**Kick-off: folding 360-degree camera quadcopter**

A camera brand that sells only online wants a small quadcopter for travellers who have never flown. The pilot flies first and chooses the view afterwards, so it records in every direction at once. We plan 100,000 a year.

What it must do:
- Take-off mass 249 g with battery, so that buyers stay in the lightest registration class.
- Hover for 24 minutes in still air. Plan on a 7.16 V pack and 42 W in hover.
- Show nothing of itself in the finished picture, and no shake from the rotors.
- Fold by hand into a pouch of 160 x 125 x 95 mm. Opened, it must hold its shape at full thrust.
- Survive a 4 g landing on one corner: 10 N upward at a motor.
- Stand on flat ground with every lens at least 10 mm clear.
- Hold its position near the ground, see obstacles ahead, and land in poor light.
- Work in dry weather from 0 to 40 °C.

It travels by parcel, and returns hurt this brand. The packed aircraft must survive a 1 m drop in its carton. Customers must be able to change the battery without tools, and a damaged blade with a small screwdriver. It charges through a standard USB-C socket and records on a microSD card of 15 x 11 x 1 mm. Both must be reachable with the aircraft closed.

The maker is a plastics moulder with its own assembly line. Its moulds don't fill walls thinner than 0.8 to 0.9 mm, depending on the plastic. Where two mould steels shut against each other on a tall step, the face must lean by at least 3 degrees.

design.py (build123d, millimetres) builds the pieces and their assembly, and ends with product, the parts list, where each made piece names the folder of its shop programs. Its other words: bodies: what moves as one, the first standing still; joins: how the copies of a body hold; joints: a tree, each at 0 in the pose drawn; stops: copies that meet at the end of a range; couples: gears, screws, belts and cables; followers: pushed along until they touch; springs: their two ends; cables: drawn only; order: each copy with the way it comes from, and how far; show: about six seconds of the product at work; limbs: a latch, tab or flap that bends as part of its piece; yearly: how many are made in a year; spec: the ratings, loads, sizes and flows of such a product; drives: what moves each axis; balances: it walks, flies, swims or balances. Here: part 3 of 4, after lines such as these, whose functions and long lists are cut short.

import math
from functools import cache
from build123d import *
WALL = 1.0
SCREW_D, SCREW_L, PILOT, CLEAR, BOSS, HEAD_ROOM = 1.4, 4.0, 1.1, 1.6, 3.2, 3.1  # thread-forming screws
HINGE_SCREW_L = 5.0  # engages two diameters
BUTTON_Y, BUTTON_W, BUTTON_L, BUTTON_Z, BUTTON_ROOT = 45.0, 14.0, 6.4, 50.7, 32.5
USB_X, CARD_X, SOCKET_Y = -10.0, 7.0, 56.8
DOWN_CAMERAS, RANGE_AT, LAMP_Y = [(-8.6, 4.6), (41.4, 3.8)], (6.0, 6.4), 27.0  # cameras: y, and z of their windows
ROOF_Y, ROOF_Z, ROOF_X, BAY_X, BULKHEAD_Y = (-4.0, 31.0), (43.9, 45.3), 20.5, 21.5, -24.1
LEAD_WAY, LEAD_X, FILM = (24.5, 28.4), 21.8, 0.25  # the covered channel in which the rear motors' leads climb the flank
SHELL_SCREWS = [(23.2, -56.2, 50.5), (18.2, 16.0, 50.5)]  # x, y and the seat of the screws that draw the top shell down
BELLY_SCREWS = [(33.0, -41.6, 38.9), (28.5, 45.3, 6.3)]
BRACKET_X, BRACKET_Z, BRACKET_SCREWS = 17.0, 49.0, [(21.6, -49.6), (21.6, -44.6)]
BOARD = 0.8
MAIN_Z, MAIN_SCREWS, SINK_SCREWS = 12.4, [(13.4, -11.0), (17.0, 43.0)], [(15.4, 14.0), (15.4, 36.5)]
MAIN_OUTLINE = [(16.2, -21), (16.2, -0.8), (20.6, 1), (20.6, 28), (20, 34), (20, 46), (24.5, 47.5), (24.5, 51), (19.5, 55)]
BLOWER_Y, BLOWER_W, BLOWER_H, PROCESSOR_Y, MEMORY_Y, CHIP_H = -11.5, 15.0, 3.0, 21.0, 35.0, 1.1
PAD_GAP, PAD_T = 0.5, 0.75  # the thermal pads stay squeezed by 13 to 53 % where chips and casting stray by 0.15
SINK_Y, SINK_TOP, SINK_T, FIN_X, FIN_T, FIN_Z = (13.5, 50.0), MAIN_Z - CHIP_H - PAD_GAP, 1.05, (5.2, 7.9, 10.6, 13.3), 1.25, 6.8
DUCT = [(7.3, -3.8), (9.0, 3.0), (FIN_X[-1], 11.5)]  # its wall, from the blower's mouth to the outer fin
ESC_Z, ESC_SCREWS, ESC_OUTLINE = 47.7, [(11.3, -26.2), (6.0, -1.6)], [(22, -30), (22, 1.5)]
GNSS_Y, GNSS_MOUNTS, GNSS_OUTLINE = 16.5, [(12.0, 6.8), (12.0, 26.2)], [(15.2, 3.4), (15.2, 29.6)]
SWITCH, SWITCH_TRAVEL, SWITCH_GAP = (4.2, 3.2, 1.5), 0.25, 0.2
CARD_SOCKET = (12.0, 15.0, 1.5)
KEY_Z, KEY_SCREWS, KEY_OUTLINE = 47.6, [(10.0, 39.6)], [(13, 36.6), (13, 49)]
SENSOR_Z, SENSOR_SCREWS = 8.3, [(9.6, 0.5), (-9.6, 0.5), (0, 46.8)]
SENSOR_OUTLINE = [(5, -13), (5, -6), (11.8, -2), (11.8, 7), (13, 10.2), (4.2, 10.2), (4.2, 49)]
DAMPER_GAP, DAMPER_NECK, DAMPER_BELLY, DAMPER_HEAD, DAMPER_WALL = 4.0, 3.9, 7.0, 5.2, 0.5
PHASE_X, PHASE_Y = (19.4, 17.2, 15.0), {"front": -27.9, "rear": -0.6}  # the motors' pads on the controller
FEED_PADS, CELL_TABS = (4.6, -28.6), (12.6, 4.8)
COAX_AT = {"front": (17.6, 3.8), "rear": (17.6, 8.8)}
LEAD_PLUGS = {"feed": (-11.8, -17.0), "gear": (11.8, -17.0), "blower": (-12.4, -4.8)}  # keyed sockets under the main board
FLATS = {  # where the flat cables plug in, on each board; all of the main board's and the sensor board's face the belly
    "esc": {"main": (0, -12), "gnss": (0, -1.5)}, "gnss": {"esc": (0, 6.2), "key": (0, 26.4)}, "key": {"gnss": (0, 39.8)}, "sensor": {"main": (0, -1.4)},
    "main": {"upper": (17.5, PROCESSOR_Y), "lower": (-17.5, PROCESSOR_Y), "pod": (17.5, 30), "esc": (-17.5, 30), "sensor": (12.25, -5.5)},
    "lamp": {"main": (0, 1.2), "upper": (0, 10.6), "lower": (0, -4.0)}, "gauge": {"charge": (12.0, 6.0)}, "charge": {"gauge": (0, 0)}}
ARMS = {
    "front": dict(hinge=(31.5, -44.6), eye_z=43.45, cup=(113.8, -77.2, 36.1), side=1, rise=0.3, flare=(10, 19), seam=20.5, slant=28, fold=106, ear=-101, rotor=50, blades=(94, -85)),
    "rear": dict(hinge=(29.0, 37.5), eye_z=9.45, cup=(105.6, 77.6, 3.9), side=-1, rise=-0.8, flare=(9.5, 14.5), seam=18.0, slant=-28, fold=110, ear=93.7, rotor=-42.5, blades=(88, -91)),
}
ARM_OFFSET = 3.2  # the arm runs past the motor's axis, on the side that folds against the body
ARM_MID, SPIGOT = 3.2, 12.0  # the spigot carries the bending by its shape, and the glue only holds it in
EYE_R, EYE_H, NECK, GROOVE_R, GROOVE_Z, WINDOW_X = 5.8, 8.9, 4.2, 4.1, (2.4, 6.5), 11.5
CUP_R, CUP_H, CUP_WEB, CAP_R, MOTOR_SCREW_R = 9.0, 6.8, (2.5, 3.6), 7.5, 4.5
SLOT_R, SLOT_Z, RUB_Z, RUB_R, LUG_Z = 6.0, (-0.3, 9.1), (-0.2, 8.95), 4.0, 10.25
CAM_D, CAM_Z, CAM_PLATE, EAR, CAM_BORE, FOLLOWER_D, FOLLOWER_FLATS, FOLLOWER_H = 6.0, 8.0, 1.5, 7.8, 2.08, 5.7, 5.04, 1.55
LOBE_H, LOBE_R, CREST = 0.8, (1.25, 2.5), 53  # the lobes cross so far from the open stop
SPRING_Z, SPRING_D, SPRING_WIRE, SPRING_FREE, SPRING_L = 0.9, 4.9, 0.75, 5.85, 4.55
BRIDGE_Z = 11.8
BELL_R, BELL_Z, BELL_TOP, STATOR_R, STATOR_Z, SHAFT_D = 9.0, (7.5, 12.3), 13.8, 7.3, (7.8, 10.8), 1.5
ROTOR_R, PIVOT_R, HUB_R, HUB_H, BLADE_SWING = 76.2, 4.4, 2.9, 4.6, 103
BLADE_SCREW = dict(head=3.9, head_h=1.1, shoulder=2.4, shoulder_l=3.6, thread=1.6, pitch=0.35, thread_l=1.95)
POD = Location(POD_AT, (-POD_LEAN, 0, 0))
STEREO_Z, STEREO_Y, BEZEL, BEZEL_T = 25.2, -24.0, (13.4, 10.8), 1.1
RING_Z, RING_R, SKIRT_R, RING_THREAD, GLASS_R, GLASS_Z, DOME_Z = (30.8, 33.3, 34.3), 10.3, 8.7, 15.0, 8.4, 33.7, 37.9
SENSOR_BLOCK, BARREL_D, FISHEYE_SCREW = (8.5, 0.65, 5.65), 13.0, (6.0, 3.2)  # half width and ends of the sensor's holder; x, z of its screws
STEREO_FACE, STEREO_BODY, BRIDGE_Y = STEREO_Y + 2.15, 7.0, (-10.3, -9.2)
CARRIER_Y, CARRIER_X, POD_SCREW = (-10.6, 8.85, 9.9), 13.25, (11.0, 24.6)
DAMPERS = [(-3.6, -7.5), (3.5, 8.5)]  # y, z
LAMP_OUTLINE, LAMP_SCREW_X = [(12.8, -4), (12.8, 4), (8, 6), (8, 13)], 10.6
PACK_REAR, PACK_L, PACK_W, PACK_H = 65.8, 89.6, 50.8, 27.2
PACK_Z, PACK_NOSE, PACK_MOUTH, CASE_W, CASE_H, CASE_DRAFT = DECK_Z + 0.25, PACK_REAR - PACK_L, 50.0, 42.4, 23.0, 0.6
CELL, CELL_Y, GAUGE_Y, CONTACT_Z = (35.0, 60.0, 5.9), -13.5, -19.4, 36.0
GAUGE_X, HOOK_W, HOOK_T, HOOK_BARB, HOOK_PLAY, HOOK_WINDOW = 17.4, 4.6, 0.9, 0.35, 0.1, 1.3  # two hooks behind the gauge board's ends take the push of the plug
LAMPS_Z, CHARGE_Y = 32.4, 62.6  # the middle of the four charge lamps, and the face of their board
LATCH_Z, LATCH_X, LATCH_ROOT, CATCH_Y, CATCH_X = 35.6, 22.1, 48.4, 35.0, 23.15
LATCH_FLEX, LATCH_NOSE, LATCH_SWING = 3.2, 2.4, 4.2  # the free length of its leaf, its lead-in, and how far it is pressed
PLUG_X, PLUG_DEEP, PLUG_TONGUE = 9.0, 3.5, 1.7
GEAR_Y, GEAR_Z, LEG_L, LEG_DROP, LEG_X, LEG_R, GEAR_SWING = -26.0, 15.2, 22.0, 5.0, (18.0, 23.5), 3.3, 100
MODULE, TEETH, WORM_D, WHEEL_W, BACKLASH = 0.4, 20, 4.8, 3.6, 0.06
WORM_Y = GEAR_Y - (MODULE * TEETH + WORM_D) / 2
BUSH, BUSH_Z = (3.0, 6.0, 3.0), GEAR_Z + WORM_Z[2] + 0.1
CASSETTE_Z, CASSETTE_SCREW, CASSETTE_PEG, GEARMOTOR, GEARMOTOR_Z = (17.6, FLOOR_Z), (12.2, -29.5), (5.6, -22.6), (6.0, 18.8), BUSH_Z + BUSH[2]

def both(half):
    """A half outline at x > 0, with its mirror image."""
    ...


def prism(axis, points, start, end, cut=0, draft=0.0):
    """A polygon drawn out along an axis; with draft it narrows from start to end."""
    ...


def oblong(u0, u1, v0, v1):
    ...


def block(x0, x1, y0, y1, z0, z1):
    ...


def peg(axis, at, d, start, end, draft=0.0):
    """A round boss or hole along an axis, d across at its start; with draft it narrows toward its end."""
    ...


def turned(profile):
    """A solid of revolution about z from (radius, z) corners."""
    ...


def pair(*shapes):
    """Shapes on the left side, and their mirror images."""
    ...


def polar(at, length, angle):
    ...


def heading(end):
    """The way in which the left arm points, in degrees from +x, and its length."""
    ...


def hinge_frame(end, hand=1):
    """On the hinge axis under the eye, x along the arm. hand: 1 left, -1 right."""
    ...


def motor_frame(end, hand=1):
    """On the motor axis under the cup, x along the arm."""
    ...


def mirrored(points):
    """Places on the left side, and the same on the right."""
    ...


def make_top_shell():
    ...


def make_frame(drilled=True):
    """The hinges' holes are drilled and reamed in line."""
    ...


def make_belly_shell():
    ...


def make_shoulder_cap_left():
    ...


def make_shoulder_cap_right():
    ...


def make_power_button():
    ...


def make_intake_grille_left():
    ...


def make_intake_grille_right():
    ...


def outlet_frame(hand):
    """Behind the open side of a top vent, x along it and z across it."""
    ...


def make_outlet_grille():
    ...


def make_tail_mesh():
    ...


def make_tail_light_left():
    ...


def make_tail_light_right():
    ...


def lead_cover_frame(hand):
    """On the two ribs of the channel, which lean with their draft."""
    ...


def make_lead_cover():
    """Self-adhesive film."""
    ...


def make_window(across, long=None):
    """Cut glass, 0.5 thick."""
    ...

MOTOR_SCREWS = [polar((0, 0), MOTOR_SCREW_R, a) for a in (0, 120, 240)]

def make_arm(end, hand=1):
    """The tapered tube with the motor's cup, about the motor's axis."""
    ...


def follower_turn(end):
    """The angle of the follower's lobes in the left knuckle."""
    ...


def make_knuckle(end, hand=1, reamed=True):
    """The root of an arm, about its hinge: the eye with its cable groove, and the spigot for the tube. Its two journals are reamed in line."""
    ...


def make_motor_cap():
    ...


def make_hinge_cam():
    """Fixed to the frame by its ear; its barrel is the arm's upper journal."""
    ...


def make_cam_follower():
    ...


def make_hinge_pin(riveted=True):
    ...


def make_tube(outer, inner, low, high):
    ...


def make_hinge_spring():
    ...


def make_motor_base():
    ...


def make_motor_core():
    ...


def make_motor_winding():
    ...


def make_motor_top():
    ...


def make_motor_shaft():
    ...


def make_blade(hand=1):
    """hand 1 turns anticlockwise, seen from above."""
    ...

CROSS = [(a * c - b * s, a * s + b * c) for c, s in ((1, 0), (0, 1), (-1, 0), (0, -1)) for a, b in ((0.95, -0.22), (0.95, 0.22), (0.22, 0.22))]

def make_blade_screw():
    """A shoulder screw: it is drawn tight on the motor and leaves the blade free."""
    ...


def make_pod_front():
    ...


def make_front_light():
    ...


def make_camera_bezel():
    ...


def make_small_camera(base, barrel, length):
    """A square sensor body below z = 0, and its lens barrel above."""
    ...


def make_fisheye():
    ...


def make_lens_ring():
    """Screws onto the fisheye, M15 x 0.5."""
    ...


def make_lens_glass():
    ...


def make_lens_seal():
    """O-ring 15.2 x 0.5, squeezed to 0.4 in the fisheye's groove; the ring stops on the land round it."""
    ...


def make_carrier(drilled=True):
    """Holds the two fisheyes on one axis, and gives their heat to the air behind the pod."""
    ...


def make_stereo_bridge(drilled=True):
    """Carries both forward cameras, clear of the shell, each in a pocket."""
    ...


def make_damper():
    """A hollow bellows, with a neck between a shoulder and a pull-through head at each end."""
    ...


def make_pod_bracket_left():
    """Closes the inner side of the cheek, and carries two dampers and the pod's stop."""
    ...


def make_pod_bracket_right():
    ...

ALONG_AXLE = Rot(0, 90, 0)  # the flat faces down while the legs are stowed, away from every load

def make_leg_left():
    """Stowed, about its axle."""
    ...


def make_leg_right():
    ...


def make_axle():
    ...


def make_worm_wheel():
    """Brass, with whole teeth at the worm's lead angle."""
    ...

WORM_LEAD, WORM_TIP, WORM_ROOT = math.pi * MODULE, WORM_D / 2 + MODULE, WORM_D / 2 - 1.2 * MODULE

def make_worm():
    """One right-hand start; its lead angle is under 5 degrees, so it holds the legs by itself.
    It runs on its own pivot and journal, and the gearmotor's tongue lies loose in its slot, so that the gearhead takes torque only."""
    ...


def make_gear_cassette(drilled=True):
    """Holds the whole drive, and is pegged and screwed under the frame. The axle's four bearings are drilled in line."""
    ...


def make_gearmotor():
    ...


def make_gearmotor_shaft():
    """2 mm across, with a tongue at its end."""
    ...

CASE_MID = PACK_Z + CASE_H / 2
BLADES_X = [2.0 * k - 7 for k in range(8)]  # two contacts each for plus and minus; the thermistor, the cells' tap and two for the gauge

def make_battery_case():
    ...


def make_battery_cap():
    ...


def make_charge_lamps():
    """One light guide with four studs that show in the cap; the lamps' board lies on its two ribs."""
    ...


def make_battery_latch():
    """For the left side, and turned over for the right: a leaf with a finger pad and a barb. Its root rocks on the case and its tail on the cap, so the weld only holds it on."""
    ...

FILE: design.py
def make_cell():
    with BuildPart() as cell:
        Box(*CELL, align=(Align.CENTER, Align.MIN, Align.CENTER))
        fillet(cell.edges().filter_by(Axis.Y), 2.0)
    return cell.part


FOAM_T, FOAM_SQUEEZE = 10.0, 2.2  # when the cells have swollen by a tenth, it is squeezed by a third
FOAM = both([(8, GAUGE_Y + BOARD), (8, CELL_Y + 4), (13, CELL_Y + 4), (13, CELL_Y + CELL[1] - 4)])


def make_cell_pad():
    """Taped between the cells; its tongue carries the gauge board while the tabs are welded."""
    with BuildPart() as pad:
        add(prism("z", FOAM, 0, FOAM_T))
    return pad.part


def make_battery_socket():
    """Each funnel leads into a slot 1.1 wide, where two sprung contacts close on the blade."""
    mouth, floor = PACK_NOSE + 0.1, GAUGE_Y - 0.6
    slot = [(0.85, mouth), (0.55, mouth + 0.7), (0.55, mouth + 1.1), (0.26, mouth + 2.2), (0.26, mouth + 2.6), (0.55, mouth + 3.0), (0.55, floor)]
    with BuildPart() as socket:
        add(block(0.2 - PLUG_X, PLUG_X - 0.2, mouth, GAUGE_Y, CONTACT_Z - 2.5, CONTACT_Z + 2.5))
        add([Pos(x, 0, 0) * prism("z", both(slot), CONTACT_Z - 2.0, CONTACT_Z + 2.0) for x in BLADES_X], mode=Mode.SUBTRACT)
    return socket.part


def make_battery_plug():
    """Its grooves slide over two tongues of the frame, which take the push and pull of the battery."""
    with BuildPart() as plug:
        add(block(-PLUG_X, PLUG_X, BULKHEAD_Y - PLUG_DEEP, BULKHEAD_Y, CONTACT_Z - 2.6, ESC_Z))
        y = BULKHEAD_Y - PLUG_DEEP / 2
        add(pair(block(PLUG_X - 1.05, PLUG_X, y - PLUG_TONGUE / 2, y + PLUG_TONGUE / 2, 0, CONTACT_Z + 3.5)), mode=Mode.SUBTRACT)
        blade = [(1.4, BULKHEAD_Y), (1.4, GAUGE_Y - 1.7), (0.8, GAUGE_Y - 1)]
        add([prism("x", [(y, CONTACT_Z + z) for z, y in both(blade)], x - 0.25, x + 0.25) for x in BLADES_X])
    return plug.part


# ---------------------------------------------------------------- boards and cooling

BOARDS = {  # outline, and holes as (x, y, diameter)
    "main": (both(MAIN_OUTLINE), [(*p, CLEAR) for p in mirrored(MAIN_SCREWS)] + [(*p, 1.8) for p in mirrored(SINK_SCREWS)] + [(0, BLOWER_Y, 8.0)]),
    "esc": (both(ESC_OUTLINE), [(*p, CLEAR) for p in mirrored(ESC_SCREWS)]),
    "gnss": (both(GNSS_OUTLINE), [(*p, DAMPER_NECK + 0.1) for p in mirrored(GNSS_MOUNTS)]),
    "key": (both(KEY_OUTLINE), [(*p, CLEAR) for p in mirrored(KEY_SCREWS)]),
    "sensor": (both(SENSOR_OUTLINE), [(*p, 1.8) for p in SENSOR_SCREWS]),
    "lamp": (both([(8, -10), (8, -6), *LAMP_OUTLINE]), [(*p, 1.8) for p in mirrored([(LAMP_SCREW_X, 0)])]),
    "gauge": (both([(GAUGE_X, -9.3), (GAUGE_X, 8.6)]), []),
    "charge": (both([(10.5, -7.4), (10.5, 7.4)]), []),
}


def make_board(name):
    outline, holes = BOARDS[name]
    with BuildPart() as board:
        add(prism("z", outline, 0, BOARD))
        for x, y, d in holes:
            with Locations((x, y, BOARD)):
                Hole(d / 2)
    return board.part


def duct_wall():
    """The plan of the left wall that leads the blower's air to the fins."""
    return [(x + FIN_T / 2, y) for x, y in DUCT] + [(FIN_X[-1] + FIN_T / 2, SINK_Y[1]), (FIN_X[-1] - FIN_T / 2, SINK_Y[1])] + [(x - FIN_T / 2, y) for x, y in DUCT[::-1]]


def make_heat_sink(drilled=True):
    """A duct from the blower to the tail's vents: the air passes over and under the plate, between the main board above and the sensor board and the belly below."""
    shelf, lip = SENSOR_Z + BOARD, MAIN_Z - 0.25
    with BuildPart() as sink:
        with BuildSketch(Plane.XY.offset(SINK_TOP)):
            with Locations((0, sum(SINK_Y) / 2 + 0.2)):
                Rectangle(2 * FIN_X[-1], SINK_Y[1] - SINK_Y[0])
        extrude(amount=-SINK_T)
        add(pair(*(prism("z", oblong(x - FIN_T / 2, x + FIN_T / 2, SINK_Y[0] + 0.6, SINK_Y[1] - 0.6), SINK_TOP - SINK_T + 0.05, FIN_Z, 0.4, 2) for x in FIN_X[:-1])))
        lower = prism("z", duct_wall(), SINK_TOP, FIN_Z, 0, 1.5).cut(prism("x", [(-10, shelf + 0.2), (10.8, shelf + 0.2), (11, 0), (-10, 0)], 0, 20))
        add(pair(lower, prism("z", duct_wall(), SINK_TOP, lip, 0, 1.5)))
        add(pair(*(peg("z", p, 3.8, SINK_TOP, end, 2) for p in SINK_SCREWS for end in (MAIN_Z, SINK_TOP - SINK_T))))
        add([peg("z", p, 3.6, SINK_TOP, end, 2) for p in SENSOR_SCREWS for end in (shelf, lip)])
        if drilled:
            add([peg("z", p, 1.6, 5, MAIN_Z) for p in mirrored(SINK_SCREWS) + SENSOR_SCREWS], mode=Mode.SUBTRACT)
    return sink.part


def make_slab(width, length, height):
    """A bought part that is a plain block: a chip, a lamp, a thermal pad or an aerial."""
    with BuildPart() as slab:
        Box(width, length, height, align=(Align.CENTER, Align.CENTER, Align.MIN))
    return slab.part


def make_switch():
    with BuildPart() as switch:
        Box(*SWITCH[:2], SWITCH[2] - 0.4, align=(Align.CENTER, Align.CENTER, Align.MIN))
        add(peg("z", (0, 0), 2.1, 0.3, SWITCH[2]), mode=Mode.SUBTRACT)
    return switch.part


def make_switch_key():
    with BuildPart() as key:
        add(peg("z", (0, 0), 2.0, 0.35 + SWITCH_TRAVEL, SWITCH[2]))
    return key.part


def make_blower():
    with BuildPart() as blower:
        with BuildSketch():
            RectangleRounded(BLOWER_W, BLOWER_W, 1.5)
        extrude(amount=BLOWER_H)
        add([peg("z", (0, 0), 13, 0.4, BLOWER_H - 0.4), peg("z", (0, 0), 8, 1, BLOWER_H), block(-6.5, 3, 0, BLOWER_W, 0.4, BLOWER_H - 0.4)], mode=Mode.SUBTRACT)
        Cylinder(2.4, BLOWER_H - 0.6, align=(Align.CENTER, Align.CENTER, Align.MIN))
        with BuildSketch(Plane.XY.offset(0.8)):
            with PolarLocations(4.1, 11):
                Rectangle(4, 0.3, rotation=20)
        extrude(amount=1.4)
    return blower.part


def make_usb_socket():
    """USB-C: mouth 8.34 x 2.56, 6.2 deep."""
    with BuildPart() as socket:
        with BuildSketch(Plane.XZ):
            with Locations((0, 1.63)):
                RectangleRounded(8.94, 3.26, 1.5)
        extrude(amount=7.35)
        with BuildSketch(Plane.XZ):
            with Locations((0, 1.63)):
                RectangleRounded(8.34, 2.56, 1.2)
                Rectangle(6.69, 0.7, mode=Mode.SUBTRACT)
        extrude(amount=6.2, mode=Mode.SUBTRACT)
    return socket.part


def make_card_socket():
    """For a microSD card, 15 x 11 x 1."""
    with BuildPart() as socket:
        Box(*CARD_SOCKET, align=(Align.CENTER, Align.MAX, Align.MIN))
        add(block(-5.6, 5.6, -14.7, 0, 0.2, 1.3), mode=Mode.SUBTRACT)
    return socket.part


def make_patch():
    with BuildPart() as patch:
        Box(18, 18, 4, align=(Align.CENTER, Align.CENTER, Align.MIN))
        chamfer(patch.edges().filter_by(Axis.Z), 1.2)
    return patch.part


def make_screw(d, length, head, height):
    with BuildPart() as screw:
        add(turned([(0, -length), (d / 2 - 0.2, -length), (d / 2, 0.3 - length), (d / 2, 0), (head / 2, 0), (head / 2, height / 2), (0.35 * head, height), (0, height)]))
        with BuildSketch(Plane.XY.offset(height)):
            Polygon(*[(0.57 * d * x, 0.57 * d * y) for x, y in CROSS], align=None)
        extrude(amount=-height / 2, mode=Mode.SUBTRACT)
    return screw.part


# ---------------------------------------------------------------- places

CORNERS = [(end, hand) for end in ARMS for hand in (1, -1)]  # copies 1 to 4 of what every arm has
NAMES = [f"{end} {'left' if hand > 0 else 'right'}" for end, hand in CORNERS]
UPWARD, REARWARD, FORWARD = Rot(180, 0, 0), Rot(-90, 0, 0), Rot(90, 0, 0)  # where a piece's z points: down, to the tail, to the nose
ENDS = [POD, POD * Rot(0, 180, 0)]  # the upper and the lower end of the pod
GNSS_Z = ROOF_Z[1] + DAMPER_GAP + 0.1
CELL_Z = [CASE_MID + way * (CELL[2] + FOAM_T - FOAM_SQUEEZE) / 2 for way in (-1, 1)]
AXLE, WORM = Pos(0, GEAR_Y, GEAR_Z), Pos(0, WORM_Y, GEAR_Z)
WORM_TURN = 90


def spin(end, hand):
    """1 where the rotor turns anticlockwise, seen from above."""
    return -hand * ARMS[end]["side"]


def rotor_frame(end, hand):
    return motor_frame(end, hand) * Rot(0, 0, hand * (ARMS[end]["rotor"] - heading(end)[0]))


def blade_frame(end, hand, k):
    return rotor_frame(end, hand) * Rot(0, 0, 180 * k) * Pos(PIVOT_R, 0, BELL_TOP)


def cam_frame(end, hand):
    return hinge_frame(end, hand) * Rot(0, 0, hand * (ARMS[end]["ear"] - heading(end)[0]))


def aerial_frame(end, hand):
    """On the wall of the arm's bore."""
    side = hand * ARMS[end]["side"]
    return motor_frame(end, hand) * Pos(-38, side * (ARM_OFFSET + 3.06), ARM_MID + 1.45) * Rot(0, 0, -side * 0.55) * Rot(side * 95.1, 0, 0)


def point(frame, *p):
    return [round(v, 3) for v in (frame * Pos(*p)).position]


def way(frame, *v):
    return [round(c, 5) for c in ((frame * Pos(*v)).position - frame.position).normalized()]


if __name__ == "__main__":
    screw, long_screw = make_screw(SCREW_D, SCREW_L, 2.7, 1.16), make_screw(SCREW_D, HINGE_SCREW_L, 2.7, 1.16)
    metric_screw, camera_screw = make_screw(1.6, 3, 3.2, 1.3), make_screw(1.6, 4, 3.2, 1.3)
    base, core, winding, top, shaft = make_motor_base(), make_motor_core(), make_motor_winding(), make_motor_top(), make_motor_shaft()
    bell, magnets, bearing = make_tube(2 * BELL_R, 17, *BELL_Z), make_tube(17, 2 * STATOR_R + 0.4, 7.7, 11.2), make_tube(4, SHAFT_D + 0.02, 0, 2)
    cam, follower, spring, pin, cover = make_hinge_cam(), make_cam_follower(), make_hinge_spring(), make_hinge_pin(), make_lead_cover()
    motor_cap, blade_screw, aerial, damper, grille = make_motor_cap(), make_blade_screw(), make_slab(24, 2.6, 0.2), make_damper(), make_outlet_grille()
    fisheye, ring, glass, seal, bezel = make_fisheye(), make_lens_ring(), make_lens_glass(), make_lens_seal(), make_camera_bezel()
    stereo, down_camera, eye = make_small_camera(STEREO_BODY, 5, 2.65), make_small_camera(6, 4.6, 1.4), make_small_camera(4, 3.6, 1.2)
    camera_window, range_window, latch, cell, pad = make_window(11), make_window(7), make_battery_latch(), make_cell(), make_slab(11, 11, PAD_T)
    blades = {hand: make_blade(hand) for hand in (1, -1)}
    assembly = Compound(children=[
        Location() * make_frame(),  # Frame-1
        Location() * make_top_shell(),  # Top shell-1
        Location() * make_belly_shell(),  # Belly shell-1
        Location() * make_shoulder_cap_left(),  # Left shoulder cap-1
        Location() * make_shoulder_cap_right(),  # Right shoulder cap-1
        Location() * make_power_button(),  # Power button-1
        Location() * make_intake_grille_left(),  # Left intake grille-1
        Location() * make_intake_grille_right(),  # Right intake grille-1
        *[outlet_frame(hand) * grille for hand in (1, -1)],  # Outlet grille
        Pos(0, 54.8, 8.5) * Rot(55.8, 0, 0) * make_tail_mesh(),  # Tail mesh-1
        Location() * make_tail_light_left(),  # Left tail light-1
        Location() * make_tail_light_right(),  # Right tail light-1
        *[Pos(0, y, z) * camera_window for y, z in DOWN_CAMERAS],  # Camera window
        *[Pos(*p, DOWN_CAMERAS[0][1]) * range_window for p in mirrored([RANGE_AT])],  # Infrared window
        Pos(0, LAMP_Y, DOWN_CAMERAS[1][1]) * make_window(6.6, 10.4),  # Lamp window-1
        motor_frame("front", 1) * make_arm("front", 1),  # Front left arm-1
        motor_frame("front", -1) * make_arm("front", -1),  # Front right arm-1
        motor_frame("rear", 1) * make_arm("rear", 1),  # Rear left arm-1
        motor_frame("rear", -1) * make_arm("rear", -1),  # Rear right arm-1
        hinge_frame("front", 1) * make_knuckle("front", 1),  # Front left knuckle-1
        hinge_frame("front", -1) * make_knuckle("front", -1),  # Front right knuckle-1
        hinge_frame("rear", 1) * make_knuckle("rear", 1),  # Rear left knuckle-1
        hinge_frame("rear", -1) * make_knuckle("rear", -1),  # Rear right knuckle-1
        *[motor_frame(*c) * motor_cap for c in CORNERS],  # Motor cap
        *[aerial_frame(*c) * aerial for c in CORNERS],  # Aerial
        *[cam_frame(*c) * cam for c in CORNERS],  # Hinge cam
        *[hinge_frame(e, h) * Pos(0, 0, SPRING_Z + SPRING_L) * Rot(0, 0, h * follower_turn(e)) * follower for e, h in CORNERS],  # Cam follower
        *[hinge_frame(*c) * Pos(0, 0, SPRING_Z) * spring for c in CORNERS],  # Hinge spring
        *[hinge_frame(*c) * pin for c in CORNERS],  # Hinge pin
        *[lead_cover_frame(hand) * cover for hand in (1, -1)],  # Lead cover
        *[motor_frame(*c) * base for c in CORNERS],  # Motor base
        *[motor_frame(*c) * core for c in CORNERS],  # Motor stator
        *[motor_frame(*c) * winding for c in CORNERS],  # Motor winding
        *[motor_frame(*c) * Pos(0, 0, z) * bearing for c in CORNERS for z in (5, 9.4)],  # Motor bearing
        *[rotor_frame(*c) * shaft for c in CORNERS],  # Motor shaft
        *[rotor_frame(*c) * top for c in CORNERS],  # Motor rotor
        *[rotor_frame(*c) * bell for c in CORNERS],  # Motor bell
        *[rotor_frame(*c) * magnets for c in CORNERS],  # Motor magnets
        *[motor_frame(*c) * Pos(*p, CUP_WEB[0]) * UPWARD * metric_screw for c in CORNERS for p in MOTOR_SCREWS],  # Motor screw
        *[blade_frame(*c, k) * blades[1] for c in CORNERS if spin(*c) > 0 for k in (0, 1)],  # Anticlockwise blade
        *[blade_frame(*c, k) * blades[-1] for c in CORNERS if spin(*c) < 0 for k in (0, 1)],  # Clockwise blade
        *[blade_frame(*c, k) * blade_screw for c in CORNERS for k in (0, 1)],  # Blade screw
        POD * make_pod_front(),  # Pod front-1
        POD * make_carrier(),  # Camera carrier-1
        POD * make_stereo_bridge(),  # Stereo bridge-1
        POD * make_front_light(),  # Front light-1
        POD * Pos(0, CARRIER_Y[0], 0) * FORWARD * make_board("lamp"),  # Pod board-1
        *[at * fisheye for at in ENDS],  # Fisheye camera
        *[at * ring for at in ENDS],  # Lens ring
        *[at * glass for at in ENDS],  # Lens glass
        *[at * seal for at in ENDS],  # Lens seal
        *[at * Pos(0, STEREO_Y + WALL, STEREO_Z) * FORWARD * bezel for at in ENDS],  # Camera bezel
        *[at * Pos(0, STEREO_FACE, STEREO_Z) * FORWARD * stereo for at in ENDS],  # Forward camera
        *[POD * Pos(hand * (BRACKET_X - DAMPER_GAP / 2), *p) * Rot(0, 90, 0) * damper for hand in (1, -1) for p in DAMPERS],  # Damper
        *[Pos(*p, ROOF_Z[1] + DAMPER_GAP / 2) * damper for p in mirrored(GNSS_MOUNTS)],  # Damper
        Location() * make_pod_bracket_left(),  # Left pod bracket-1
        Location() * make_pod_bracket_right(),  # Right pod bracket-1
        AXLE * make_leg_left(),  # Left leg-1
        AXLE * make_leg_right(),  # Right leg-1
        AXLE * ALONG_AXLE * make_axle(),  # Gear axle-1
        AXLE * ALONG_AXLE * make_worm_wheel(),  # Worm wheel-1
        WORM * Rot(0, 0, WORM_TURN) * make_worm(),  # Worm-1
        Location() * make_gear_cassette(),  # Gear cassette-1
        Pos(0, WORM_Y, BUSH_Z) * make_tube(BUSH[1], BUSH[0], 0, BUSH[2]),  # Worm bush-1
        Pos(0, WORM_Y, GEARMOTOR_Z) * make_gearmotor(),  # Gearmotor-1
        Pos(0, WORM_Y, GEARMOTOR_Z) * Rot(0, 0, WORM_TURN) * make_gearmotor_shaft(),  # Gearmotor shaft-1
        Location() * make_battery_case(),  # Battery case-1
        Location() * make_battery_cap(),  # Battery cap-1
        *[Pos(0, 0, LATCH_Z) * Rot(0, turn, 0) * latch for turn in (0, 180)],  # Battery latch
        *[Pos(0, CELL_Y, z) * cell for z in CELL_Z],  # Cell
        Pos(0, 0, CASE_MID - FOAM_T / 2) * make_cell_pad(),  # Cell pad-1
        Location() * make_charge_lamps(),  # Charge lamps-1
        Pos(0, CHARGE_Y - BOARD, LAMPS_Z) * REARWARD * make_board("charge"),  # Charge lamp board-1
        Pos(0, GAUGE_Y + BOARD, CASE_MID) * FORWARD * make_board("gauge"),  # Gauge board-1
        Location() * make_battery_socket(),  # Battery socket-1
        Location() * make_battery_plug(),  # Battery plug-1
        Pos(0, 0, ESC_Z) * make_board("esc"),  # Motor controller board-1
        Pos(0, 0, MAIN_Z) * make_board("main"),  # Main board-1
        Pos(0, 0, GNSS_Z) * make_board("gnss"),  # Satellite board-1
        Pos(0, 0, KEY_Z) * make_board("key"),  # Button board-1
        Pos(0, 0, SENSOR_Z) * make_board("sensor"),  # Belly sensor board-1
        Pos(0, GNSS_Y, GNSS_Z + BOARD) * make_patch(),  # Patch antenna-1
        Pos(0, BUTTON_Y, KEY_Z + BOARD) * make_switch(),  # Power switch-1
        Pos(0, BUTTON_Y, KEY_Z + BOARD) * make_switch_key(),  # Power switch key-1
        Pos(USB_X, SOCKET_Y, MAIN_Z + BOARD) * make_usb_socket(),  # USB socket-1
        Pos(CARD_X, SOCKET_Y - 0.1, MAIN_Z + BOARD) * make_card_socket(),  # Card socket-1
        Pos(0, PROCESSOR_Y, MAIN_Z - CHIP_H) * make_slab(13, 13, CHIP_H),  # Processor-1
        Pos(0, MEMORY_Y, MAIN_Z - CHIP_H) * make_slab(13, 11.5, CHIP_H),  # Memory-1
        *[Pos(0, y, SINK_TOP - (PAD_T - PAD_GAP) / 2) * pad for y in (PROCESSOR_Y, MEMORY_Y)],  # Thermal pad
        Location() * make_heat_sink(),  # Heat sink-1
        Pos(0, BLOWER_Y, MAIN_Z - BLOWER_H) * make_blower(),  # Blower-1
        *[Pos(0, y, SENSOR_Z - 1.6) * UPWARD * down_camera for y, z in DOWN_CAMERAS],  # Downward camera
        *[Pos(*p, SENSOR_Z - 1.6) * UPWARD * eye for p in mirrored([RANGE_AT])],  # Infrared sensor
        Pos(0, LAMP_Y, SENSOR_Z - 2) * make_slab(3.5, 3.5, 2),  # Landing lamp-1
        *[cam_frame(*c) * Pos(EAR, 0, LUG_Z + CAM_PLATE) * long_screw for c in CORNERS],  # Hinge screw
        *[Pos(*p) * UPWARD * screw for p in mirrored(SHELL_SCREWS)],  # Top shell screw
        *[Pos(*p) * UPWARD * screw for p in mirrored(BELLY_SCREWS)],  # Belly screw
        *[Pos(*p, BRACKET_Z + 1.1) * screw for p in mirrored(BRACKET_SCREWS)],  # Bracket screw
        *[at * Pos(x, CARRIER_Y[2], z) * REARWARD * screw for at in ENDS for x, z in mirrored([POD_SCREW])],  # Pod screw
        *[Pos(*p, CASSETTE_Z[0]) * UPWARD * screw for p in mirrored([CASSETTE_SCREW])],  # Cassette screw
        *[Pos(*p, ESC_Z + BOARD) * screw for p in mirrored(ESC_SCREWS)],  # Board screw
        *[Pos(*p, MAIN_Z) * UPWARD * screw for p in mirrored(MAIN_SCREWS)],  # Board screw
        *[Pos(*p, KEY_Z) * UPWARD * screw for p in mirrored(KEY_SCREWS)],  # Board screw
        *[Pos(*p, SENSOR_Z) * UPWARD * metric_screw for p in SENSOR_SCREWS],  # Sensor board screw
        *[Pos(*p, MAIN_Z + BOARD) * metric_screw for p in mirrored(SINK_SCREWS)],  # Heat sink screw
        *[POD * Pos(x, CARRIER_Y[0] - BOARD, 0) * FORWARD * make_screw(1.6, 5, 3.2, 1.3) for x in (LAMP_SCREW_X, -LAMP_SCREW_X)],  # Pod board screw

        *[at * Pos(x, CARRIER_Y[2], z) * REARWARD * camera_screw for at in ENDS for x, z in mirrored([FISHEYE_SCREW])],  # Fisheye screw
    ])


# ---------------------------------------------------------------- product

WHITE, GREY, BLACK, ORANGE = "#e4e5e9 plastic", "#3a3b3d plastic", "#161617 plastic", "#ff6410 plastic"
MOTOR = "brushless outrunner motor 1503, 2000 rpm/V, 7.4 V, 11 W continuous, 30 W peak"
GEARMOTOR_NAME = "DC motor 6 x 19 with 136:1 gearhead, 6 V 0.5 W, 500 rpm"
SWITCH_NAME = "tactile switch 4.2 x 3.2 x 1.5, 12 V 50 mA, 2.6 N"
UP, DOWN = [0, 0, 1], [0, 0, -1]


def made(name, material, finish, **more):
    return {name: {"folder": name.lower().replace(" ", "_"), "material": material, "finish": finish, **more}}


def bought(name, what, finish, material, grams, **more):
    return {name: {"bought": what, "finish": finish, "material": material, "grams": grams, **more}}


def tapped(d, pitch, start, end, male=False):
    return {"male": male, "d": d, "pitch": pitch, "from": list(start), "to": list(end)}


def copies(name, *numbers):
    return [f"{name}-{n}" for n in numbers]


def put(what, direction=UP, travel=30):
    return {"put": what if isinstance(what, list) else [what], "from": direction, "travel": travel}


def blades_of(n):
    corner = CORNERS[n - 1]
    k = [c for c in CORNERS if spin(*c) == spin(*corner)].index(corner)
    return copies("Anticlockwise blade" if spin(*corner) > 0 else "Clockwise blade", 2 * k + 1, 2 * k + 2)


pieces = {
    **made("Frame", "PC-ABS", WHITE), **made("Top shell", "PC-ABS", WHITE), **made("Belly shell", "PC-ABS", WHITE), **made("Power button", "PC-ABS", WHITE),
    **{k: v for hand in ("Left", "Right") for k, v in {
        **made(f"{hand} shoulder cap", "PC-ABS", WHITE), **made(f"{hand} intake grille", "PC-ABS", BLACK), **made(f"{hand} tail light", "PC", ORANGE),
        **made(f"{hand} pod bracket", "PA6-GF30", BLACK), **made(f"{hand} leg", "PA6-GF30", WHITE)}.items()},
    **{k: v for name in NAMES for part in ("arm", "knuckle") for k, v in made(f"{name.capitalize()} {part}", "PA6-GF30", WHITE).items()},
    **made("Outlet grille", "PC-ABS", BLACK), **made("Tail mesh", "stainless steel 304", "black paint"), **made("Motor cap", "PA6-GF30", WHITE),
    **made("Hinge cam", "sintered steel", "blackened steel"), **made("Cam follower", "sintered steel", "blackened steel"), **made("Hinge spring", "spring steel", "steel"),
    **made("Hinge pin", "cold-heading steel C10C", "blackened steel", set=True), **made("Lead cover", "PC", BLACK), **made("Charge lamps", "PC", "#77797c plastic"),
    **made("Anticlockwise blade", "PA6-GF30", GREY), **made("Clockwise blade", "PA6-GF30", GREY),
    **made("Blade screw", "bolt steel 23MnB4", "blackened steel", threads=[tapped(1.6, 0.35, (0, 0, -0.35), (0, 0, -BLADE_SCREW["thread_l"]), True)]),  # has a thread-locking patch
    **made("Pod front", "PC-ABS", WHITE), **made("Front light", "PC", ORANGE), **made("Camera bezel", "PC-ABS", BLACK),
    **made("Camera carrier", "aluminium A380", "black paint"), **made("Stereo bridge", "aluminium A380", "black paint"),
    **made("Lens ring", "aluminium 6061-T6", "black anodised aluminium", threads=[tapped(RING_THREAD, 0.5, (0, 0, RING_Z[0]), (0, 0, GLASS_Z))]),
    **bought("Lens seal", "O-ring 15.2 x 0.5, silicone", "black rubber", "silicone", 0.01), **made("Damper", "silicone", "black rubber"),
    **made("Gear axle", "stainless steel 304", "steel"), **made("Worm wheel", "brass C360", "brass"), **made("Worm", "free-cutting steel 11SMnPb30", "blackened steel"),
    **made("Gear cassette", "PA6-GF30", BLACK), **made("Heat sink", "aluminium A380", "aluminium"),
    **made("Battery case", "PC-ABS V0", GREY), **made("Battery cap", "PC-ABS V0", GREY), **made("Battery latch", "PC-ABS V0", GREY), **made("Cell pad", "foam", "black foam"),
    **{k: v for name in ("Main", "Motor controller", "Satellite", "Button", "Belly sensor", "Pod", "Gauge", "Charge lamp") for k, v in made(f"{name} board", "FR4", "black plastic").items()},
    **bought("Motor base", MOTOR, "aluminium", "aluminium", 0.8, threads=[tapped(1.6, 0.35, (*p, CUP_WEB[1]), (*p, 5.7)) for p in MOTOR_SCREWS]),
    **bought("Motor stator", MOTOR, "steel", "steel", 1.75), **bought("Motor winding", MOTOR, "copper", "copper", 1.1), **bought("Motor bearing", MOTOR, "steel", "steel", 0.12),
    **bought("Motor shaft", MOTOR, "steel", "steel", 0.16), **bought("Motor bell", MOTOR, "#c4c6ca paint", "steel", 1.0), **bought("Motor magnets", MOTOR, "nickel", "neodymium", 1.2),
    **bought("Motor rotor", MOTOR, "black anodised aluminium", "aluminium", 0.7, threads=[tapped(1.6, 0.35, (x, 0, BELL_TOP), (x, 0, BRIDGE_Z)) for x in (PIVOT_R, -PIVOT_R)]),
    **bought("Gearmotor", GEARMOTOR_NAME, "steel", "steel", 1.2), **bought("Gearmotor shaft", GEARMOTOR_NAME, "steel", "steel", 0.1),
    **bought("Worm bush", "oil-filled sintered bronze bush 3 x 6 x 3", "bronze", "bronze", 0.4),
    **bought("Fisheye camera", "fisheye camera module, 1/1.28 inch, f/2.2, 200 degrees, 0.8 W", BLACK, "glass", 10.0, threads=[
        tapped(RING_THREAD, 0.5, (0, 0, RING_Z[0] - 0.4), (0, 0, GLASS_Z - 0.2), True), *(tapped(1.6, 0.35, (x, SENSOR_BLOCK[0], z), (x, SENSOR_BLOCK[0] - 3.4, z)) for x, z in mirrored([FISHEYE_SCREW]))]),
    **bought("Lens glass", "coated glass meniscus 16.8 mm", "#1c2622 glass", "glass", 0.65),
    **bought("Forward camera", "vision camera module 7 x 7, 0.1 W", "#2b2b2e plastic", "plastic", 0.3), **bought("Downward camera", "vision camera module 6 x 6, 0.1 W", BLACK, "plastic", 0.2),
    **bought("Infrared sensor", "infrared time-of-flight element 4 x 4", BLACK, "plastic", 0.05), **bought("Landing lamp", "white LED 3535, 3 V 0.3 W", "#f0e060 plastic", "ceramic", 0.05),
    **bought("Camera window", "coated glass disc 11 x 0.5", "#15181c glass", "glass", 0.12), **bought("Infrared window", "infrared filter glass disc 7 x 0.5", "#10141f glass", "glass", 0.05),
    **bought("Lamp window", "glass window 10.4 x 6.6 x 0.5", "clear", "glass", 0.07),
    **bought("Aerial", "flexible dipole aerial 2.4 and 5 GHz, self-adhesive", "black plastic", "polyimide", 0.05), **bought("Patch antenna", "ceramic GNSS patch antenna 18 x 18 x 4", "#c8a27c ceramic", "ceramic", 5.0),
    **bought("Cell", "lithium-ion pouch cell 593560, 3.58 V 2360 mAh", "aluminium", "aluminium laminate", 25.0),
    **bought("Battery socket", "battery blade socket, 8 poles, 2 mm pitch, 10 A a pole", BLACK, "plastic", 0.4), **bought("Battery plug", "battery blade plug, 8 poles, 2 mm pitch, 10 A a pole", BLACK, "plastic", 1.1),
    **bought("Power switch", SWITCH_NAME, "steel", "plastic", 0.04), **bought("Power switch key", SWITCH_NAME, BLACK, "plastic", 0.01),
    **bought("USB socket", "USB-C receptacle", "blackened steel", "steel", 0.6), **bought("Card socket", "microSD card socket", "blackened steel", "steel", 0.4),
    **bought("Processor", "image processor with stacked DRAM, BGA 13 x 13, 2.5 W", BLACK, "plastic", 0.5), **bought("Memory", "eMMC flash memory 32 GB, BGA 11.5 x 13, 0.5 W", BLACK, "plastic", 0.35),
    **bought("Thermal pad", "soft thermal gap pad 11 x 11 x 0.75, 6 W/mK", "#4aa8e0 rubber", "silicone", 0.25), **bought("Blower", "blower fan 15 x 15 x 3, 3 V 0.2 W", BLACK, "plastic", 1.1),
    "Hinge screw": {"bought": "TAPPING 1.4x5"}, "Fisheye screw": {"bought": "ISO7045 M1.6x4", "finish": "blackened steel"}, "Pod board screw": {"bought": "ISO7045 M1.6x5"},
    **{f"{name} screw": {"bought": "ISO7045 M1.6x3"} for name in ("Motor", "Heat sink", "Sensor board")},  # with thread-locking patches
    **{f"{name} screw": {"bought": "TAPPING 1.4x4"} for name in ("Top shell", "Belly", "Bracket", "Cassette", "Board")},
    "Pod screw": {"bought": "TAPPING 1.4x4", "finish": "blackened steel"},
}

BATTERY = ["Battery case-1", "Battery cap-1", *copies("Battery latch", 1, 2), *copies("Cell", 1, 2), "Cell pad-1", "Gauge board-1", "Battery socket-1", "Charge lamps-1", "Charge lamp board-1"]
bodies = {"body": ["Frame-1"], "legs": ["Gear axle-1", "Worm wheel-1", "Left leg-1", "Right leg-1"], "worm": ["Worm-1", "Gearmotor shaft-1"], "battery": BATTERY,
          "switch key": ["Power switch key-1"]}
joints = [
    {"name": "landing gear", "type": "hinge", "on": "body", "moves": "legs", "at": [0, GEAR_Y, GEAR_Z], "axis": [-1, 0, 0], "range": [0, GEAR_SWING], "lifted": True},  # on the ground the legs raise the nose themselves
    {"name": "worm", "type": "hinge", "on": "body", "moves": "worm", "at": [0, WORM_Y, GEAR_Z], "axis": DOWN, "range": [0, GEAR_SWING * TEETH]},
    {"name": "battery", "type": "slide", "on": "body", "moves": "battery", "at": [0, PACK_MOUTH, CASE_MID], "axis": [0, 1, 0], "range": [0, PACK_L], "comes_out": True,
     "after": {"left latch": LATCH_SWING, "right latch": LATCH_SWING}, "holds_by": ["Battery latch-1", "Frame-1"]},
    {"name": "switch key", "type": "slide", "on": "body", "moves": "switch key", "at": [0, BUTTON_Y, KEY_Z + BOARD + 1], "axis": UP, "range": [-SWITCH_TRAVEL, 0]},
]
stops = [{"joint": "landing gear", "at": GEAR_SWING, "between": ["Left leg-1", "Belly shell-1"]}]
drives = [{"joint": "worm", "by": ["Gearmotor-1", "Gearmotor shaft-1"], "rated": 0.01, "peak": 0.016, "speed": 2400}]  # greased, the axle gets 75 and 120 N mm, and needs 50; peak: the flight controller cuts it at 0.15 A
joins = [
    *[[f"{hand} {piece}-1", on, how] for hand in ("Left", "Right") for piece, on, how in (
        ("shoulder cap", "Frame-1", "glue"), ("intake grille", "Frame-1", "glue"), ("tail light", "Belly shell-1", "glue"), ("leg", "Gear axle-1", "press"))],
    *[[c, "Top shell-1", "glue"] for c in (*copies("Outlet grille", 1, 2), "Power button-1")],
    *[[c, "Belly shell-1", "glue"] for c in ("Tail mesh-1", *copies("Camera window", 1, 2), *copies("Infrared window", 1, 2), "Lamp window-1")],
    *[[c, "Pod front-1", "glue"] for c in ("Front light-1", *copies("Camera bezel", 1, 2))],
    *[[c, "Frame-1", "glue"] for c in copies("Lead cover", 1, 2)], ["Charge lamps-1", "Battery cap-1", "glue"], ["Charge lamp board-1", "Charge lamps-1", "glue"],
    *[[f"{a}-{n}", b if "-" in b else f"{b}-{n}", "glue"] for a, b in (("Forward camera", "Stereo bridge-1"), ("Lens glass", "Lens ring"), ("Cell", "Cell pad-1"), ("Cell", "Battery case-1")) for n in (1, 2)],
    ["Gearmotor-1", "Gear cassette-1", "glue"],
    *[[c, "Battery case-1", "weld"] for c in ("Battery cap-1", *copies("Battery latch", 1, 2))], ["Gauge board-1", "Cell pad-1", "glue"], ["Gauge board-1", "Battery case-1", "snap"],
    ["Battery socket-1", "Gauge board-1", "solder"], ["Battery plug-1", "Motor controller board-1", "solder"], ["Patch antenna-1", "Satellite board-1", "solder"], ["Power switch-1", "Button board-1", "solder"],
    *[[c, "Main board-1", "solder"] for c in ("USB socket-1", "Card socket-1", "Processor-1", "Memory-1")], ["Blower-1", "Main board-1", "glue"],
    *[[c, "Heat sink-1", "glue"] for c in copies("Thermal pad", 1, 2)],
    *[[c, "Belly sensor board-1", "solder"] for c in (*copies("Downward camera", 1, 2), *copies("Infrared sensor", 1, 2), "Landing lamp-1")],
]
followers = [{"joint": "switch key", "between": ["Power switch key-1", "Power button-1"], "toward": 1}]
springs, order, blade_steps = [], [put("Frame-1")], []
order += [{"put": [f"{name} intake grille-1"], "path": [[-8 * hand, 0, 0], [0, 0, 40]]} for name, hand in (("Left", 1), ("Right", -1))]
for n, ((end, hand), name) in enumerate(zip(CORNERS, NAMES), 1):
    arm, hinge, motor = ARMS[end], hinge_frame(end, hand), motor_frame(end, hand)
    tube, knuckle, axis = f"{name.capitalize()} arm-1", f"{name.capitalize()} knuckle-1", way(motor, 0, 0, 1)
    stator = [f"Motor {part}-{n}" for part in ("base", "stator", "winding")] + copies("Motor bearing", 2 * n - 1, 2 * n)
    rotor, screws = [f"Motor {part}-{n}" for part in ("rotor", "shaft", "bell", "magnets")], copies("Motor screw", 3 * n - 2, 3 * n - 1, 3 * n)
    across = round(hand * (heading(end)[0] - arm["rotor"] + 90))  # from here both blades fold back along the arm
    stowed = {f"{name} rotor": across, **{f"{name} blade {k}": hand * angle for k, angle in enumerate(arm["blades"], 1)}}
    bodies |= {f"{name} arm": [tube, knuckle, f"Motor cap-{n}", f"Aerial-{n}", *stator, *screws], f"{name} follower": [f"Cam follower-{n}"],
               f"{name} rotor": rotor + copies("Blade screw", 2 * n - 1, 2 * n)}
    joints += [
        {"name": f"{name} fold", "type": "hinge", "on": "body", "moves": f"{name} arm", "at": point(hinge, 0, 0, EYE_H / 2), "axis": [0, 0, hand * arm["side"]], "range": [0, arm["fold"]],
         "after": stowed, "holds_by": [f"Cam follower-{n}", f"Hinge cam-{n}"]},
        {"name": f"{name} follower", "type": "slide", "on": f"{name} arm", "moves": f"{name} follower", "at": point(hinge, 0, 0, SPRING_Z + SPRING_L), "axis": UP, "range": [-LOBE_H + 0.1, 0.15]},
        {"name": f"{name} rotor", "type": "hinge", "on": f"{name} arm", "moves": f"{name} rotor", "at": point(motor, 0, 0, BELL_TOP), "axis": axis}]
    for k, blade in enumerate(blades_of(n)):
        bodies[f"{name} blade {k + 1}"] = [blade]
        joints.append({"name": f"{name} blade {k + 1}", "type": "hinge", "on": f"{name} rotor", "moves": f"{name} blade {k + 1}", "at": point(blade_frame(end, hand, k), 0, 0, 2), "axis": axis,
                       "range": [-BLADE_SWING, BLADE_SWING], "holds_by": "load"})
    stops += [{"joint": f"{name} fold", "at": at, "between": [knuckle, "Frame-1"]} for at in (0, arm["fold"])]
    drives.append({"joint": f"{name} rotor", "by": [f"Motor stator-{n}", f"Motor rotor-{n}"], "rated": 0.009, "peak": 0.019, "speed": 60000})
    followers.append({"joint": f"{name} follower", "between": [f"Cam follower-{n}", f"Hinge cam-{n}"], "toward": 1})
    springs.append({"copy": f"Hinge spring-{n}", "from": ["body", point(hinge, 0, 0, SPRING_Z)], "to": [f"{name} follower", point(hinge, 0, 0, SPRING_Z + SPRING_L)]})
    joins += [[knuckle, tube, "glue"], [f"Motor cap-{n}", tube, "glue"], [f"Aerial-{n}", tube, "glue"], [f"Hinge pin-{n}", f"Hinge cam-{n}", "stake"]]
    inward, below = way(motor, -1, 0, 0), way(motor, 0, 0, -1)
    order += [
        {"group": f"{name} arm", "steps": [put(tube), put(f"Aerial-{n}", inward, 50), put(knuckle, inward, 25), put(stator + rotor, axis), put(screws, below), put(f"Motor cap-{n}", below)]},
        {"group": f"{name} hinge", "steps": [put(f"Hinge pin-{n}"), put(f"Hinge spring-{n}"), put(f"Cam follower-{n}"), put(f"Hinge cam-{n}")]},
        put(f"@{name} arm", [hand, 0, 0], 40), put(f"@{name} hinge", UP, 60), put(f"Hinge screw-{n}", UP, 60)]
    blade_steps += [put(blades_of(n), axis), put(copies("Blade screw", 2 * n - 1, 2 * n), axis)]

AHEAD, BEHIND, OVER, BENEATH = way(POD, 0, -1, 0), way(POD, 0, 1, 0), way(POD, 0, 0, 1), way(POD, 0, 0, -1)
# Every lead is soldered or plugged while its board lies open: the controller's from above before the top shell goes on, the main board's from below, round the gear's axle, before the belly, which carries no wire.
order += [
    *[{"put": [f"Lead cover-{n}"], "path": [[-5 * hand, 0, 0], [0, 60, 0]]} for n, hand in ((1, 1), (2, -1))],
    {"group": "motor controller", "steps": [put("Motor controller board-1"), put("Battery plug-1", DOWN)]},
    {"put": ["@motor controller"], "path": [[0, 0, 40]]}, put(copies("Board screw", 1, 2, 3, 4)),
    put(copies("Damper", 5, 6, 7, 8)), put("Satellite board-1"), put("Patch antenna-1"),
    {"group": "pod front", "steps": [put("Pod front-1"), put(["Front light-1", *copies("Camera bezel", 1, 2)], AHEAD)]},
    {"group": "stereo pair", "steps": [put("Stereo bridge-1"), put(copies("Forward camera", 1, 2), AHEAD)]},
    *[{"group": f"lens {n}", "steps": [put(f"Lens ring-{n}"), put(f"Lens glass-{n}", out)]} for n, out in ((1, OVER), (2, BENEATH))],
    {"group": "pod", "steps": [
        put("Camera carrier-1"), put(copies("Damper", 1, 2), [1, 0, 0]), put(copies("Damper", 3, 4), [-1, 0, 0]), put(copies("Fisheye camera", 1, 2), AHEAD), put(copies("Fisheye screw", 1, 2, 3, 4), BEHIND),
        put("@stereo pair", AHEAD), put("Pod board-1", AHEAD), put(copies("Pod board screw", 1, 2), AHEAD), put("@pod front", AHEAD, 45), put(copies("Pod screw", 1, 2, 3, 4), BEHIND),
        put("Lens seal-1", OVER), put("Lens seal-2", BENEATH), put("@lens 1", OVER), put("@lens 2", BENEATH), put("Left pod bracket-1", [1, 0, 0]), put("Right pod bracket-1", [-1, 0, 0])]},
    put("@pod", UP, 70), put(copies("Bracket screw", 1, 2, 3, 4), UP, 45),
    {"group": "button board", "steps": [put("Button board-1"), put(["Power switch-1", "Power switch key-1"])]},
    {"group": "top shell", "steps": [put("Top shell-1"), put([*copies("Outlet grille", 1, 2), "Power button-1"], DOWN), put("@button board", DOWN), put(copies("Board screw", 9, 10), DOWN)]},
    put("@top shell", UP, 45), put(copies("Top shell screw", 1, 2, 3, 4), DOWN, 60),
    {"group": "sensor board", "steps": [put("Belly sensor board-1"), put([*copies("Downward camera", 1, 2), *copies("Infrared sensor", 1, 2), "Landing lamp-1"], DOWN)]},
    {"group": "main board", "steps": [put("Main board-1"), put(["USB socket-1", "Card socket-1"]), put(["Processor-1", "Memory-1", "Blower-1"], DOWN), put(copies("Thermal pad", 1, 2), DOWN),
                                      put("Heat sink-1", DOWN), put(copies("Heat sink screw", 1, 2, 3, 4)), put("@sensor board", DOWN), put(copies("Sensor board screw", 1, 2, 3), DOWN)]},
    {"put": ["@main board"], "path": [[0, -1.5, 0], [0, 0, -30]]}, put(copies("Board screw", 5, 6, 7, 8), DOWN),
    {"group": "gear drive", "steps": [put("Gear cassette-1"), put("Worm wheel-1", DOWN), put("Gear axle-1", [1, 0, 0], 50),
                                      {"put": ["Worm-1"], "from": UP, "travel": 20, "lead": WORM_LEAD, "at": [0, WORM_Y, GEAR_Z]}, put("Worm bush-1"), put(["Gearmotor-1", "Gearmotor shaft-1"])]},
    put("@gear drive", DOWN, 40), put(copies("Cassette screw", 1, 2), DOWN),
    {"group": "belly", "steps": [
        put("Belly shell-1"), put([*copies("Camera window", 1, 2), *copies("Infrared window", 1, 2), "Lamp window-1"], DOWN), put(["Left tail light-1", "Right tail light-1"], [0, 1, 0]), put("Tail mesh-1")]},
    put("@belly", DOWN, 50), put(copies("Belly screw", 1, 2, 3, 4), DOWN, 45), put("Left leg-1", [1, 0, 0], 15), put("Right leg-1", [-1, 0, 0], 15),
    *[{"put": [f"{name} shoulder cap-1"], "path": [[hand, 0, 3.2], [20 * hand, 0, 10]]} for name, hand in (("Left", 1), ("Right", -1))],
    *blade_steps,
    {"group": "gauge", "steps": [put("Gauge board-1"), put("Battery socket-1", [0, -1, 0])]},
    {"group": "cells", "steps": [put("Cell-1"), put("Cell pad-1"), put("Cell-2"), put("@gauge", [0, -1, 0])]},  # the tabs are welded here, in the open
    {"group": "battery cap", "steps": [put("Battery cap-1"), put("Charge lamps-1", [0, -1, 0]), put("Charge lamp board-1", [0, -1, 0])]},
    {"group": "battery", "steps": [put("Battery case-1"), put("@cells", [0, 1, 0], 80), put(copies("Battery latch", 1, 2), [0, 1, 0]), put("@battery cap", [0, 1, 0])]},
    put("@battery", [0, 1, 0], 120),
]


def lead(d, finish, *runs):
    """A cable through runs of (body, places); at each place it heads from the one before to the one after."""
    places = [(body, Vector(p)) for body, points in runs for p in points]
    heads = [((b - a).normalized() + (c - b).normalized()) if a != b != c else c - a
             for a, b, c in zip([p for _, p in places[:1] + places], [p for _, p in places], [p for _, p in places[1:] + places[-1:]])]
    return {"d": d, "finish": finish, "through": [[body, [round(v, 2) for v in p], [round(v, 3) for v in to.normalized()]] for (body, p), to in zip(places, heads)]}


def arm_lead(end, hand, name, k):
    """The three phases (k 0 to 2) and the aerial's coax (k 3) lie one above another in the groove of the hinge."""
    arm, hinge, motor = ARMS[end], hinge_frame(end, hand), motor_frame(end, hand)
    side, (x, y), level = hand * arm["side"], arm["hinge"], GROOVE_Z[0] + 0.55 + k
    across, high, z = 1.1 * (k % 2) - 0.55, 1.1 * (k // 2) - 0.55, arm["eye_z"] + level
    tube = [(-4.6, side * (0.4 + 1.1 * k), 6.7), (-7.2, side * (1.6 + 1.1 * k), 5.4), (-13, side * (2.1 + 1.1 * k), 3.2), (-40, side * (2.1 + 1.1 * k), 3.2)] if k < 3 else [(-49, side * 5.9, 4.7), (-52, side * 4.6, 4.9), (-58, side * 3.8, 5)]
    eye = [(26, side * across, 2.8 + high), (15.5, side * across, 3.5 + 1.2 * high), (11.6, side * 1.0, 4.0 + 0.8 * (k - 1.5)), (7, side * 3.5, level), (*polar((0, 0), GROOVE_R + 0.75, side * 70), level)]
    port = [(x - 1, y + arm["side"] * 4.7, z), (x - SLOT_R - 1, y + arm["side"] * 4.3, z)]
    socket = (*COAX_AT[end], MAIN_Z - 1.2)
    if end == "front":
        on = ([(21.4 + 0.5 * k, -38.4, z + 1.5), (20.0 + 1.1 * k, -36.1, 53.2), (20.4 - 1.4 * k, -33.3, 55.0), (PHASE_X[k], -29.2, 52.6), (PHASE_X[k], PHASE_Y[end], ESC_Z + BOARD + 0.4)] if k < 3 else
              [(20.6, -37.4, z - 1), (18.9, -36.2, 44), (18.9, -35.1, 38), (14, -33.2, 29), *down_to_main(9.0, [(11, -20.6, 9.6), (12.6, -11, 9.0), (14.6, -2.4, 9.8), socket])])
    else:
        y = LEAD_WAY[0] + 0.8 + 1.15 * k
        on = ([(19.6, 30.6, z + 1.2), (20.2, y + 0.6, 17.2), (21.4, y, 20.6), (22.6, y, 24), (23.2, y, 33), (23.6, y, 43.6), (23.4 - 0.3 * k, 22, 46.3 + 1.1 * k), (23.0, 7, 47.2 + 1.1 * k),
               (PHASE_X[k] + 1.4, 2.4 - 0.3 * k, 50.2 + 0.4 * k), (PHASE_X[k], PHASE_Y[end], ESC_Z + BOARD + 0.4)] if k < 3 else
              [(19.0, 31.0, z), (19.6, 24, 15.0), (21.3, 18.4, 14.2), (21.3, 15, 11.8), (19.8, 12, 10.8), socket])
    return lead(1.0 if k < 3 else 0.8, "black rubber", (f"{name} arm", [point(motor, *p) for p in tube] + [point(hinge, *p) for p in eye]), ("body", [(hand * p[0], *p[1:]) for p in port + on]))


def down_to_main(x, end):
    """In front of the bulkhead, between the gearmotor and the cassette's screw, and well under the axle."""
    return [(x, -32.2, 24), (x, -32.0, 16.5), (x, -29.4, 12.4), (x, -25, 11.2), *end]


def flat(*points, body="body"):
    """A flat cable 0.2 thick, as its two edges: supply and return."""
    return [lead(0.2, "#b8742c plastic", (body, [(x + edge, y, z) for x, y, z in points])) for edge in (-0.3, 0.3)]


def plug_on_main(name, z):
    """Along the belly's side, outside the duct, and up to its socket."""
    x, y = FLATS["main"][name]
    hand = math.copysign(1, x)
    return [(hand * 9.4, -20, z), (hand * 11.4, -8, z - 0.4), (hand * 15, 4, z + 0.4), (hand * 17.4, 13, z - 0.4), (x, y - 5, z + 0.4), (x, y - 2, MAIN_Z - 0.6)]


def out_of_pod(x, *start):
    """Through the carrier's slot, with a loop that lets the pod float on its dampers."""
    return [point(POD, *p) for p in (*start, (x, 7.6, -8.6), (x, 10.6, -8.8), (x * 1.15, 15, -7.5), (x * 1.15, 17, -12))]


# Supply: the battery, two cells in series, 7.16 V (6.0 to 8.5) 2360 mAh, through its 20 A fuse, its protection, its gauge's shunt and the blade plug to the motor controller: 6 A in hover, 16 A peak.
#   The main switch on the motor controller feeds all but the charger. The power button closes it and the flight controller holds it; pressed again, the controller lets go, which cuts
#   the drives and every rail. Off, only the gauge and the idle charger draw, under 0.1 mA.
#   Battery rail on the motor controller: four bridges of six transistors, each with its own throttle line, processor, and shunt with its amplifier (limited to 4 A), and three AWG 24 PTFE leads
#   through its arm (1.5 A in hover; sensorless, no brakes).
#   Battery rail on the main board, by two AWG 28 leads and a plug, 1.3 A: converters to 0.9 V 2.8 A (the processor's core), 3.3 V 1.9 A (radio, cameras, lamps, blower by two leads and a three-way plug,
#   and from it 1.8 V for memory and ports) and 3.3 V for the flight controller and its sensors alone; and the landing gearmotor's driver (two leads and a plug), whose shunt tells the ends of the legs' travel.
#   USB-C, 5 V 3 A: a boost charger on the main board charges the cells through the plug's third lead and balances them, guarded by the pack's own thermistor.
#   Cameras: each fisheye has a flat cable with four lanes to the image processor. The forward cameras and the gyro that steadies the video are on the pod board, the downward cameras, range finders
#   and lamp on the belly sensor board, each board with one flat cable. Each arm's aerial has a 0.8 coax to the radio.
#   The flight gyro, barometer, compass and satellite receiver ride on dampers, and reach the flight controller through the motor controller's flat cable.
cables = [
    *[arm_lead(*corner, name, k) for corner, name in zip(CORNERS, NAMES) for k in range(4)],
    *[lead(0.8, colour, ("body", [(k * FEED_PADS[0], FEED_PADS[1], ESC_Z + BOARD + 0.5), (k * FEED_PADS[0], -30.6, 49.6), (k * FEED_PADS[0] / 2 - 3, -31, 45.4), (x, -31, 41.5), (x, -31.8, 33),
                                  *down_to_main(x, [(LEAD_PLUGS["feed"][0] + 1.2 * pin, LEAD_PLUGS["feed"][1] - 2.6, MAIN_Z - 1.0)])]))
      for k, pin, x, colour in ((1, 0, -4.7, "yellow rubber"), (0, 1, -5.6, "red rubber"), (-1, -1, -6.5, "black rubber"))],
    *[lead(0.6, colour, ("body", [(2.4, WORM_Y + hand, GEARMOTOR_Z + GEARMOTOR[1] - 0.2), (x - 0.6, WORM_Y + hand, 38.6), (x, WORM_Y, 33),
                                  *down_to_main(x, [(LEAD_PLUGS["gear"][0] + 0.5 * hand, LEAD_PLUGS["gear"][1] - 2.6, MAIN_Z - 1.0)])])) for hand, x, colour in ((1, 5.5, "red rubber"), (-1, 4.8, "blue rubber"))],
    *[lead(0.5, colour, ("body", [(-BLOWER_W / 2, -8.4 + k, MAIN_Z - 1.6), (-9, -8 + k, MAIN_Z - 2.2), (LEAD_PLUGS["blower"][0] + k - 0.5, LEAD_PLUGS["blower"][1] - 1.6, MAIN_Z - 1.0)]))
      for k, colour in enumerate(("red rubber", "black rubber"))],
    *[lead(0.2, "nickel", ("battery", [(hand * CELL_TABS[0], CELL_Y, z), (hand * CELL_TABS[0], GAUGE_Y + BOARD + 0.1, CASE_MID + up * CELL_TABS[1])])) for z, up in zip(CELL_Z, (-1, 1)) for hand in (1, -1)],
    *flat((FLATS["gauge"]["charge"][0] + 2, GAUGE_Y - 0.5, CASE_MID + FLATS["gauge"]["charge"][1]), (14.6, GAUGE_Y - 0.6, CASE_MID + 9.2), (16.4, GAUGE_Y + 2.6, CASE_MID + 8), (16.4, -14.6, CASE_MID + 1), (16, 46, CASE_MID),
          (12, 52, CASE_MID), (-12, 54, CASE_MID), (-12, 58, LAMPS_Z), (0, CHARGE_Y - BOARD - 0.5, LAMPS_Z), body="battery"),  # its loop lets the cap lie beside the case
    *flat(*out_of_pod(7.2, (8.6, 4, 3), (9.2, 4, -1), (9.2, 5, -7)), *down_to_main(6.8, plug_on_main("upper", 10.2))),
    *flat(*out_of_pod(-7.2, (-7.6, 6, -5.7)), *down_to_main(-7.6, plug_on_main("lower", 10.2))),
    *flat(*out_of_pod(6.6, (2, -11.9, FLATS["lamp"]["main"][1]), (7.4, -12, -4.4), (9.2, -10.8, -7), (8.6, -3, -10)), *down_to_main(7.8, plug_on_main("pod", 9.6))),
    *[edge for name, up in (("upper", 1), ("lower", -1))
      for edge in flat(*[point(POD, 0, y, up * z) for y, z in ((STEREO_FACE + 0.8, STEREO_Z - STEREO_BODY / 2), (-20.2, 20.2), (-13.4, 16), (-11.9, 11.2), (-11.9, up * FLATS["lamp"][name][1] + 1.2))])],
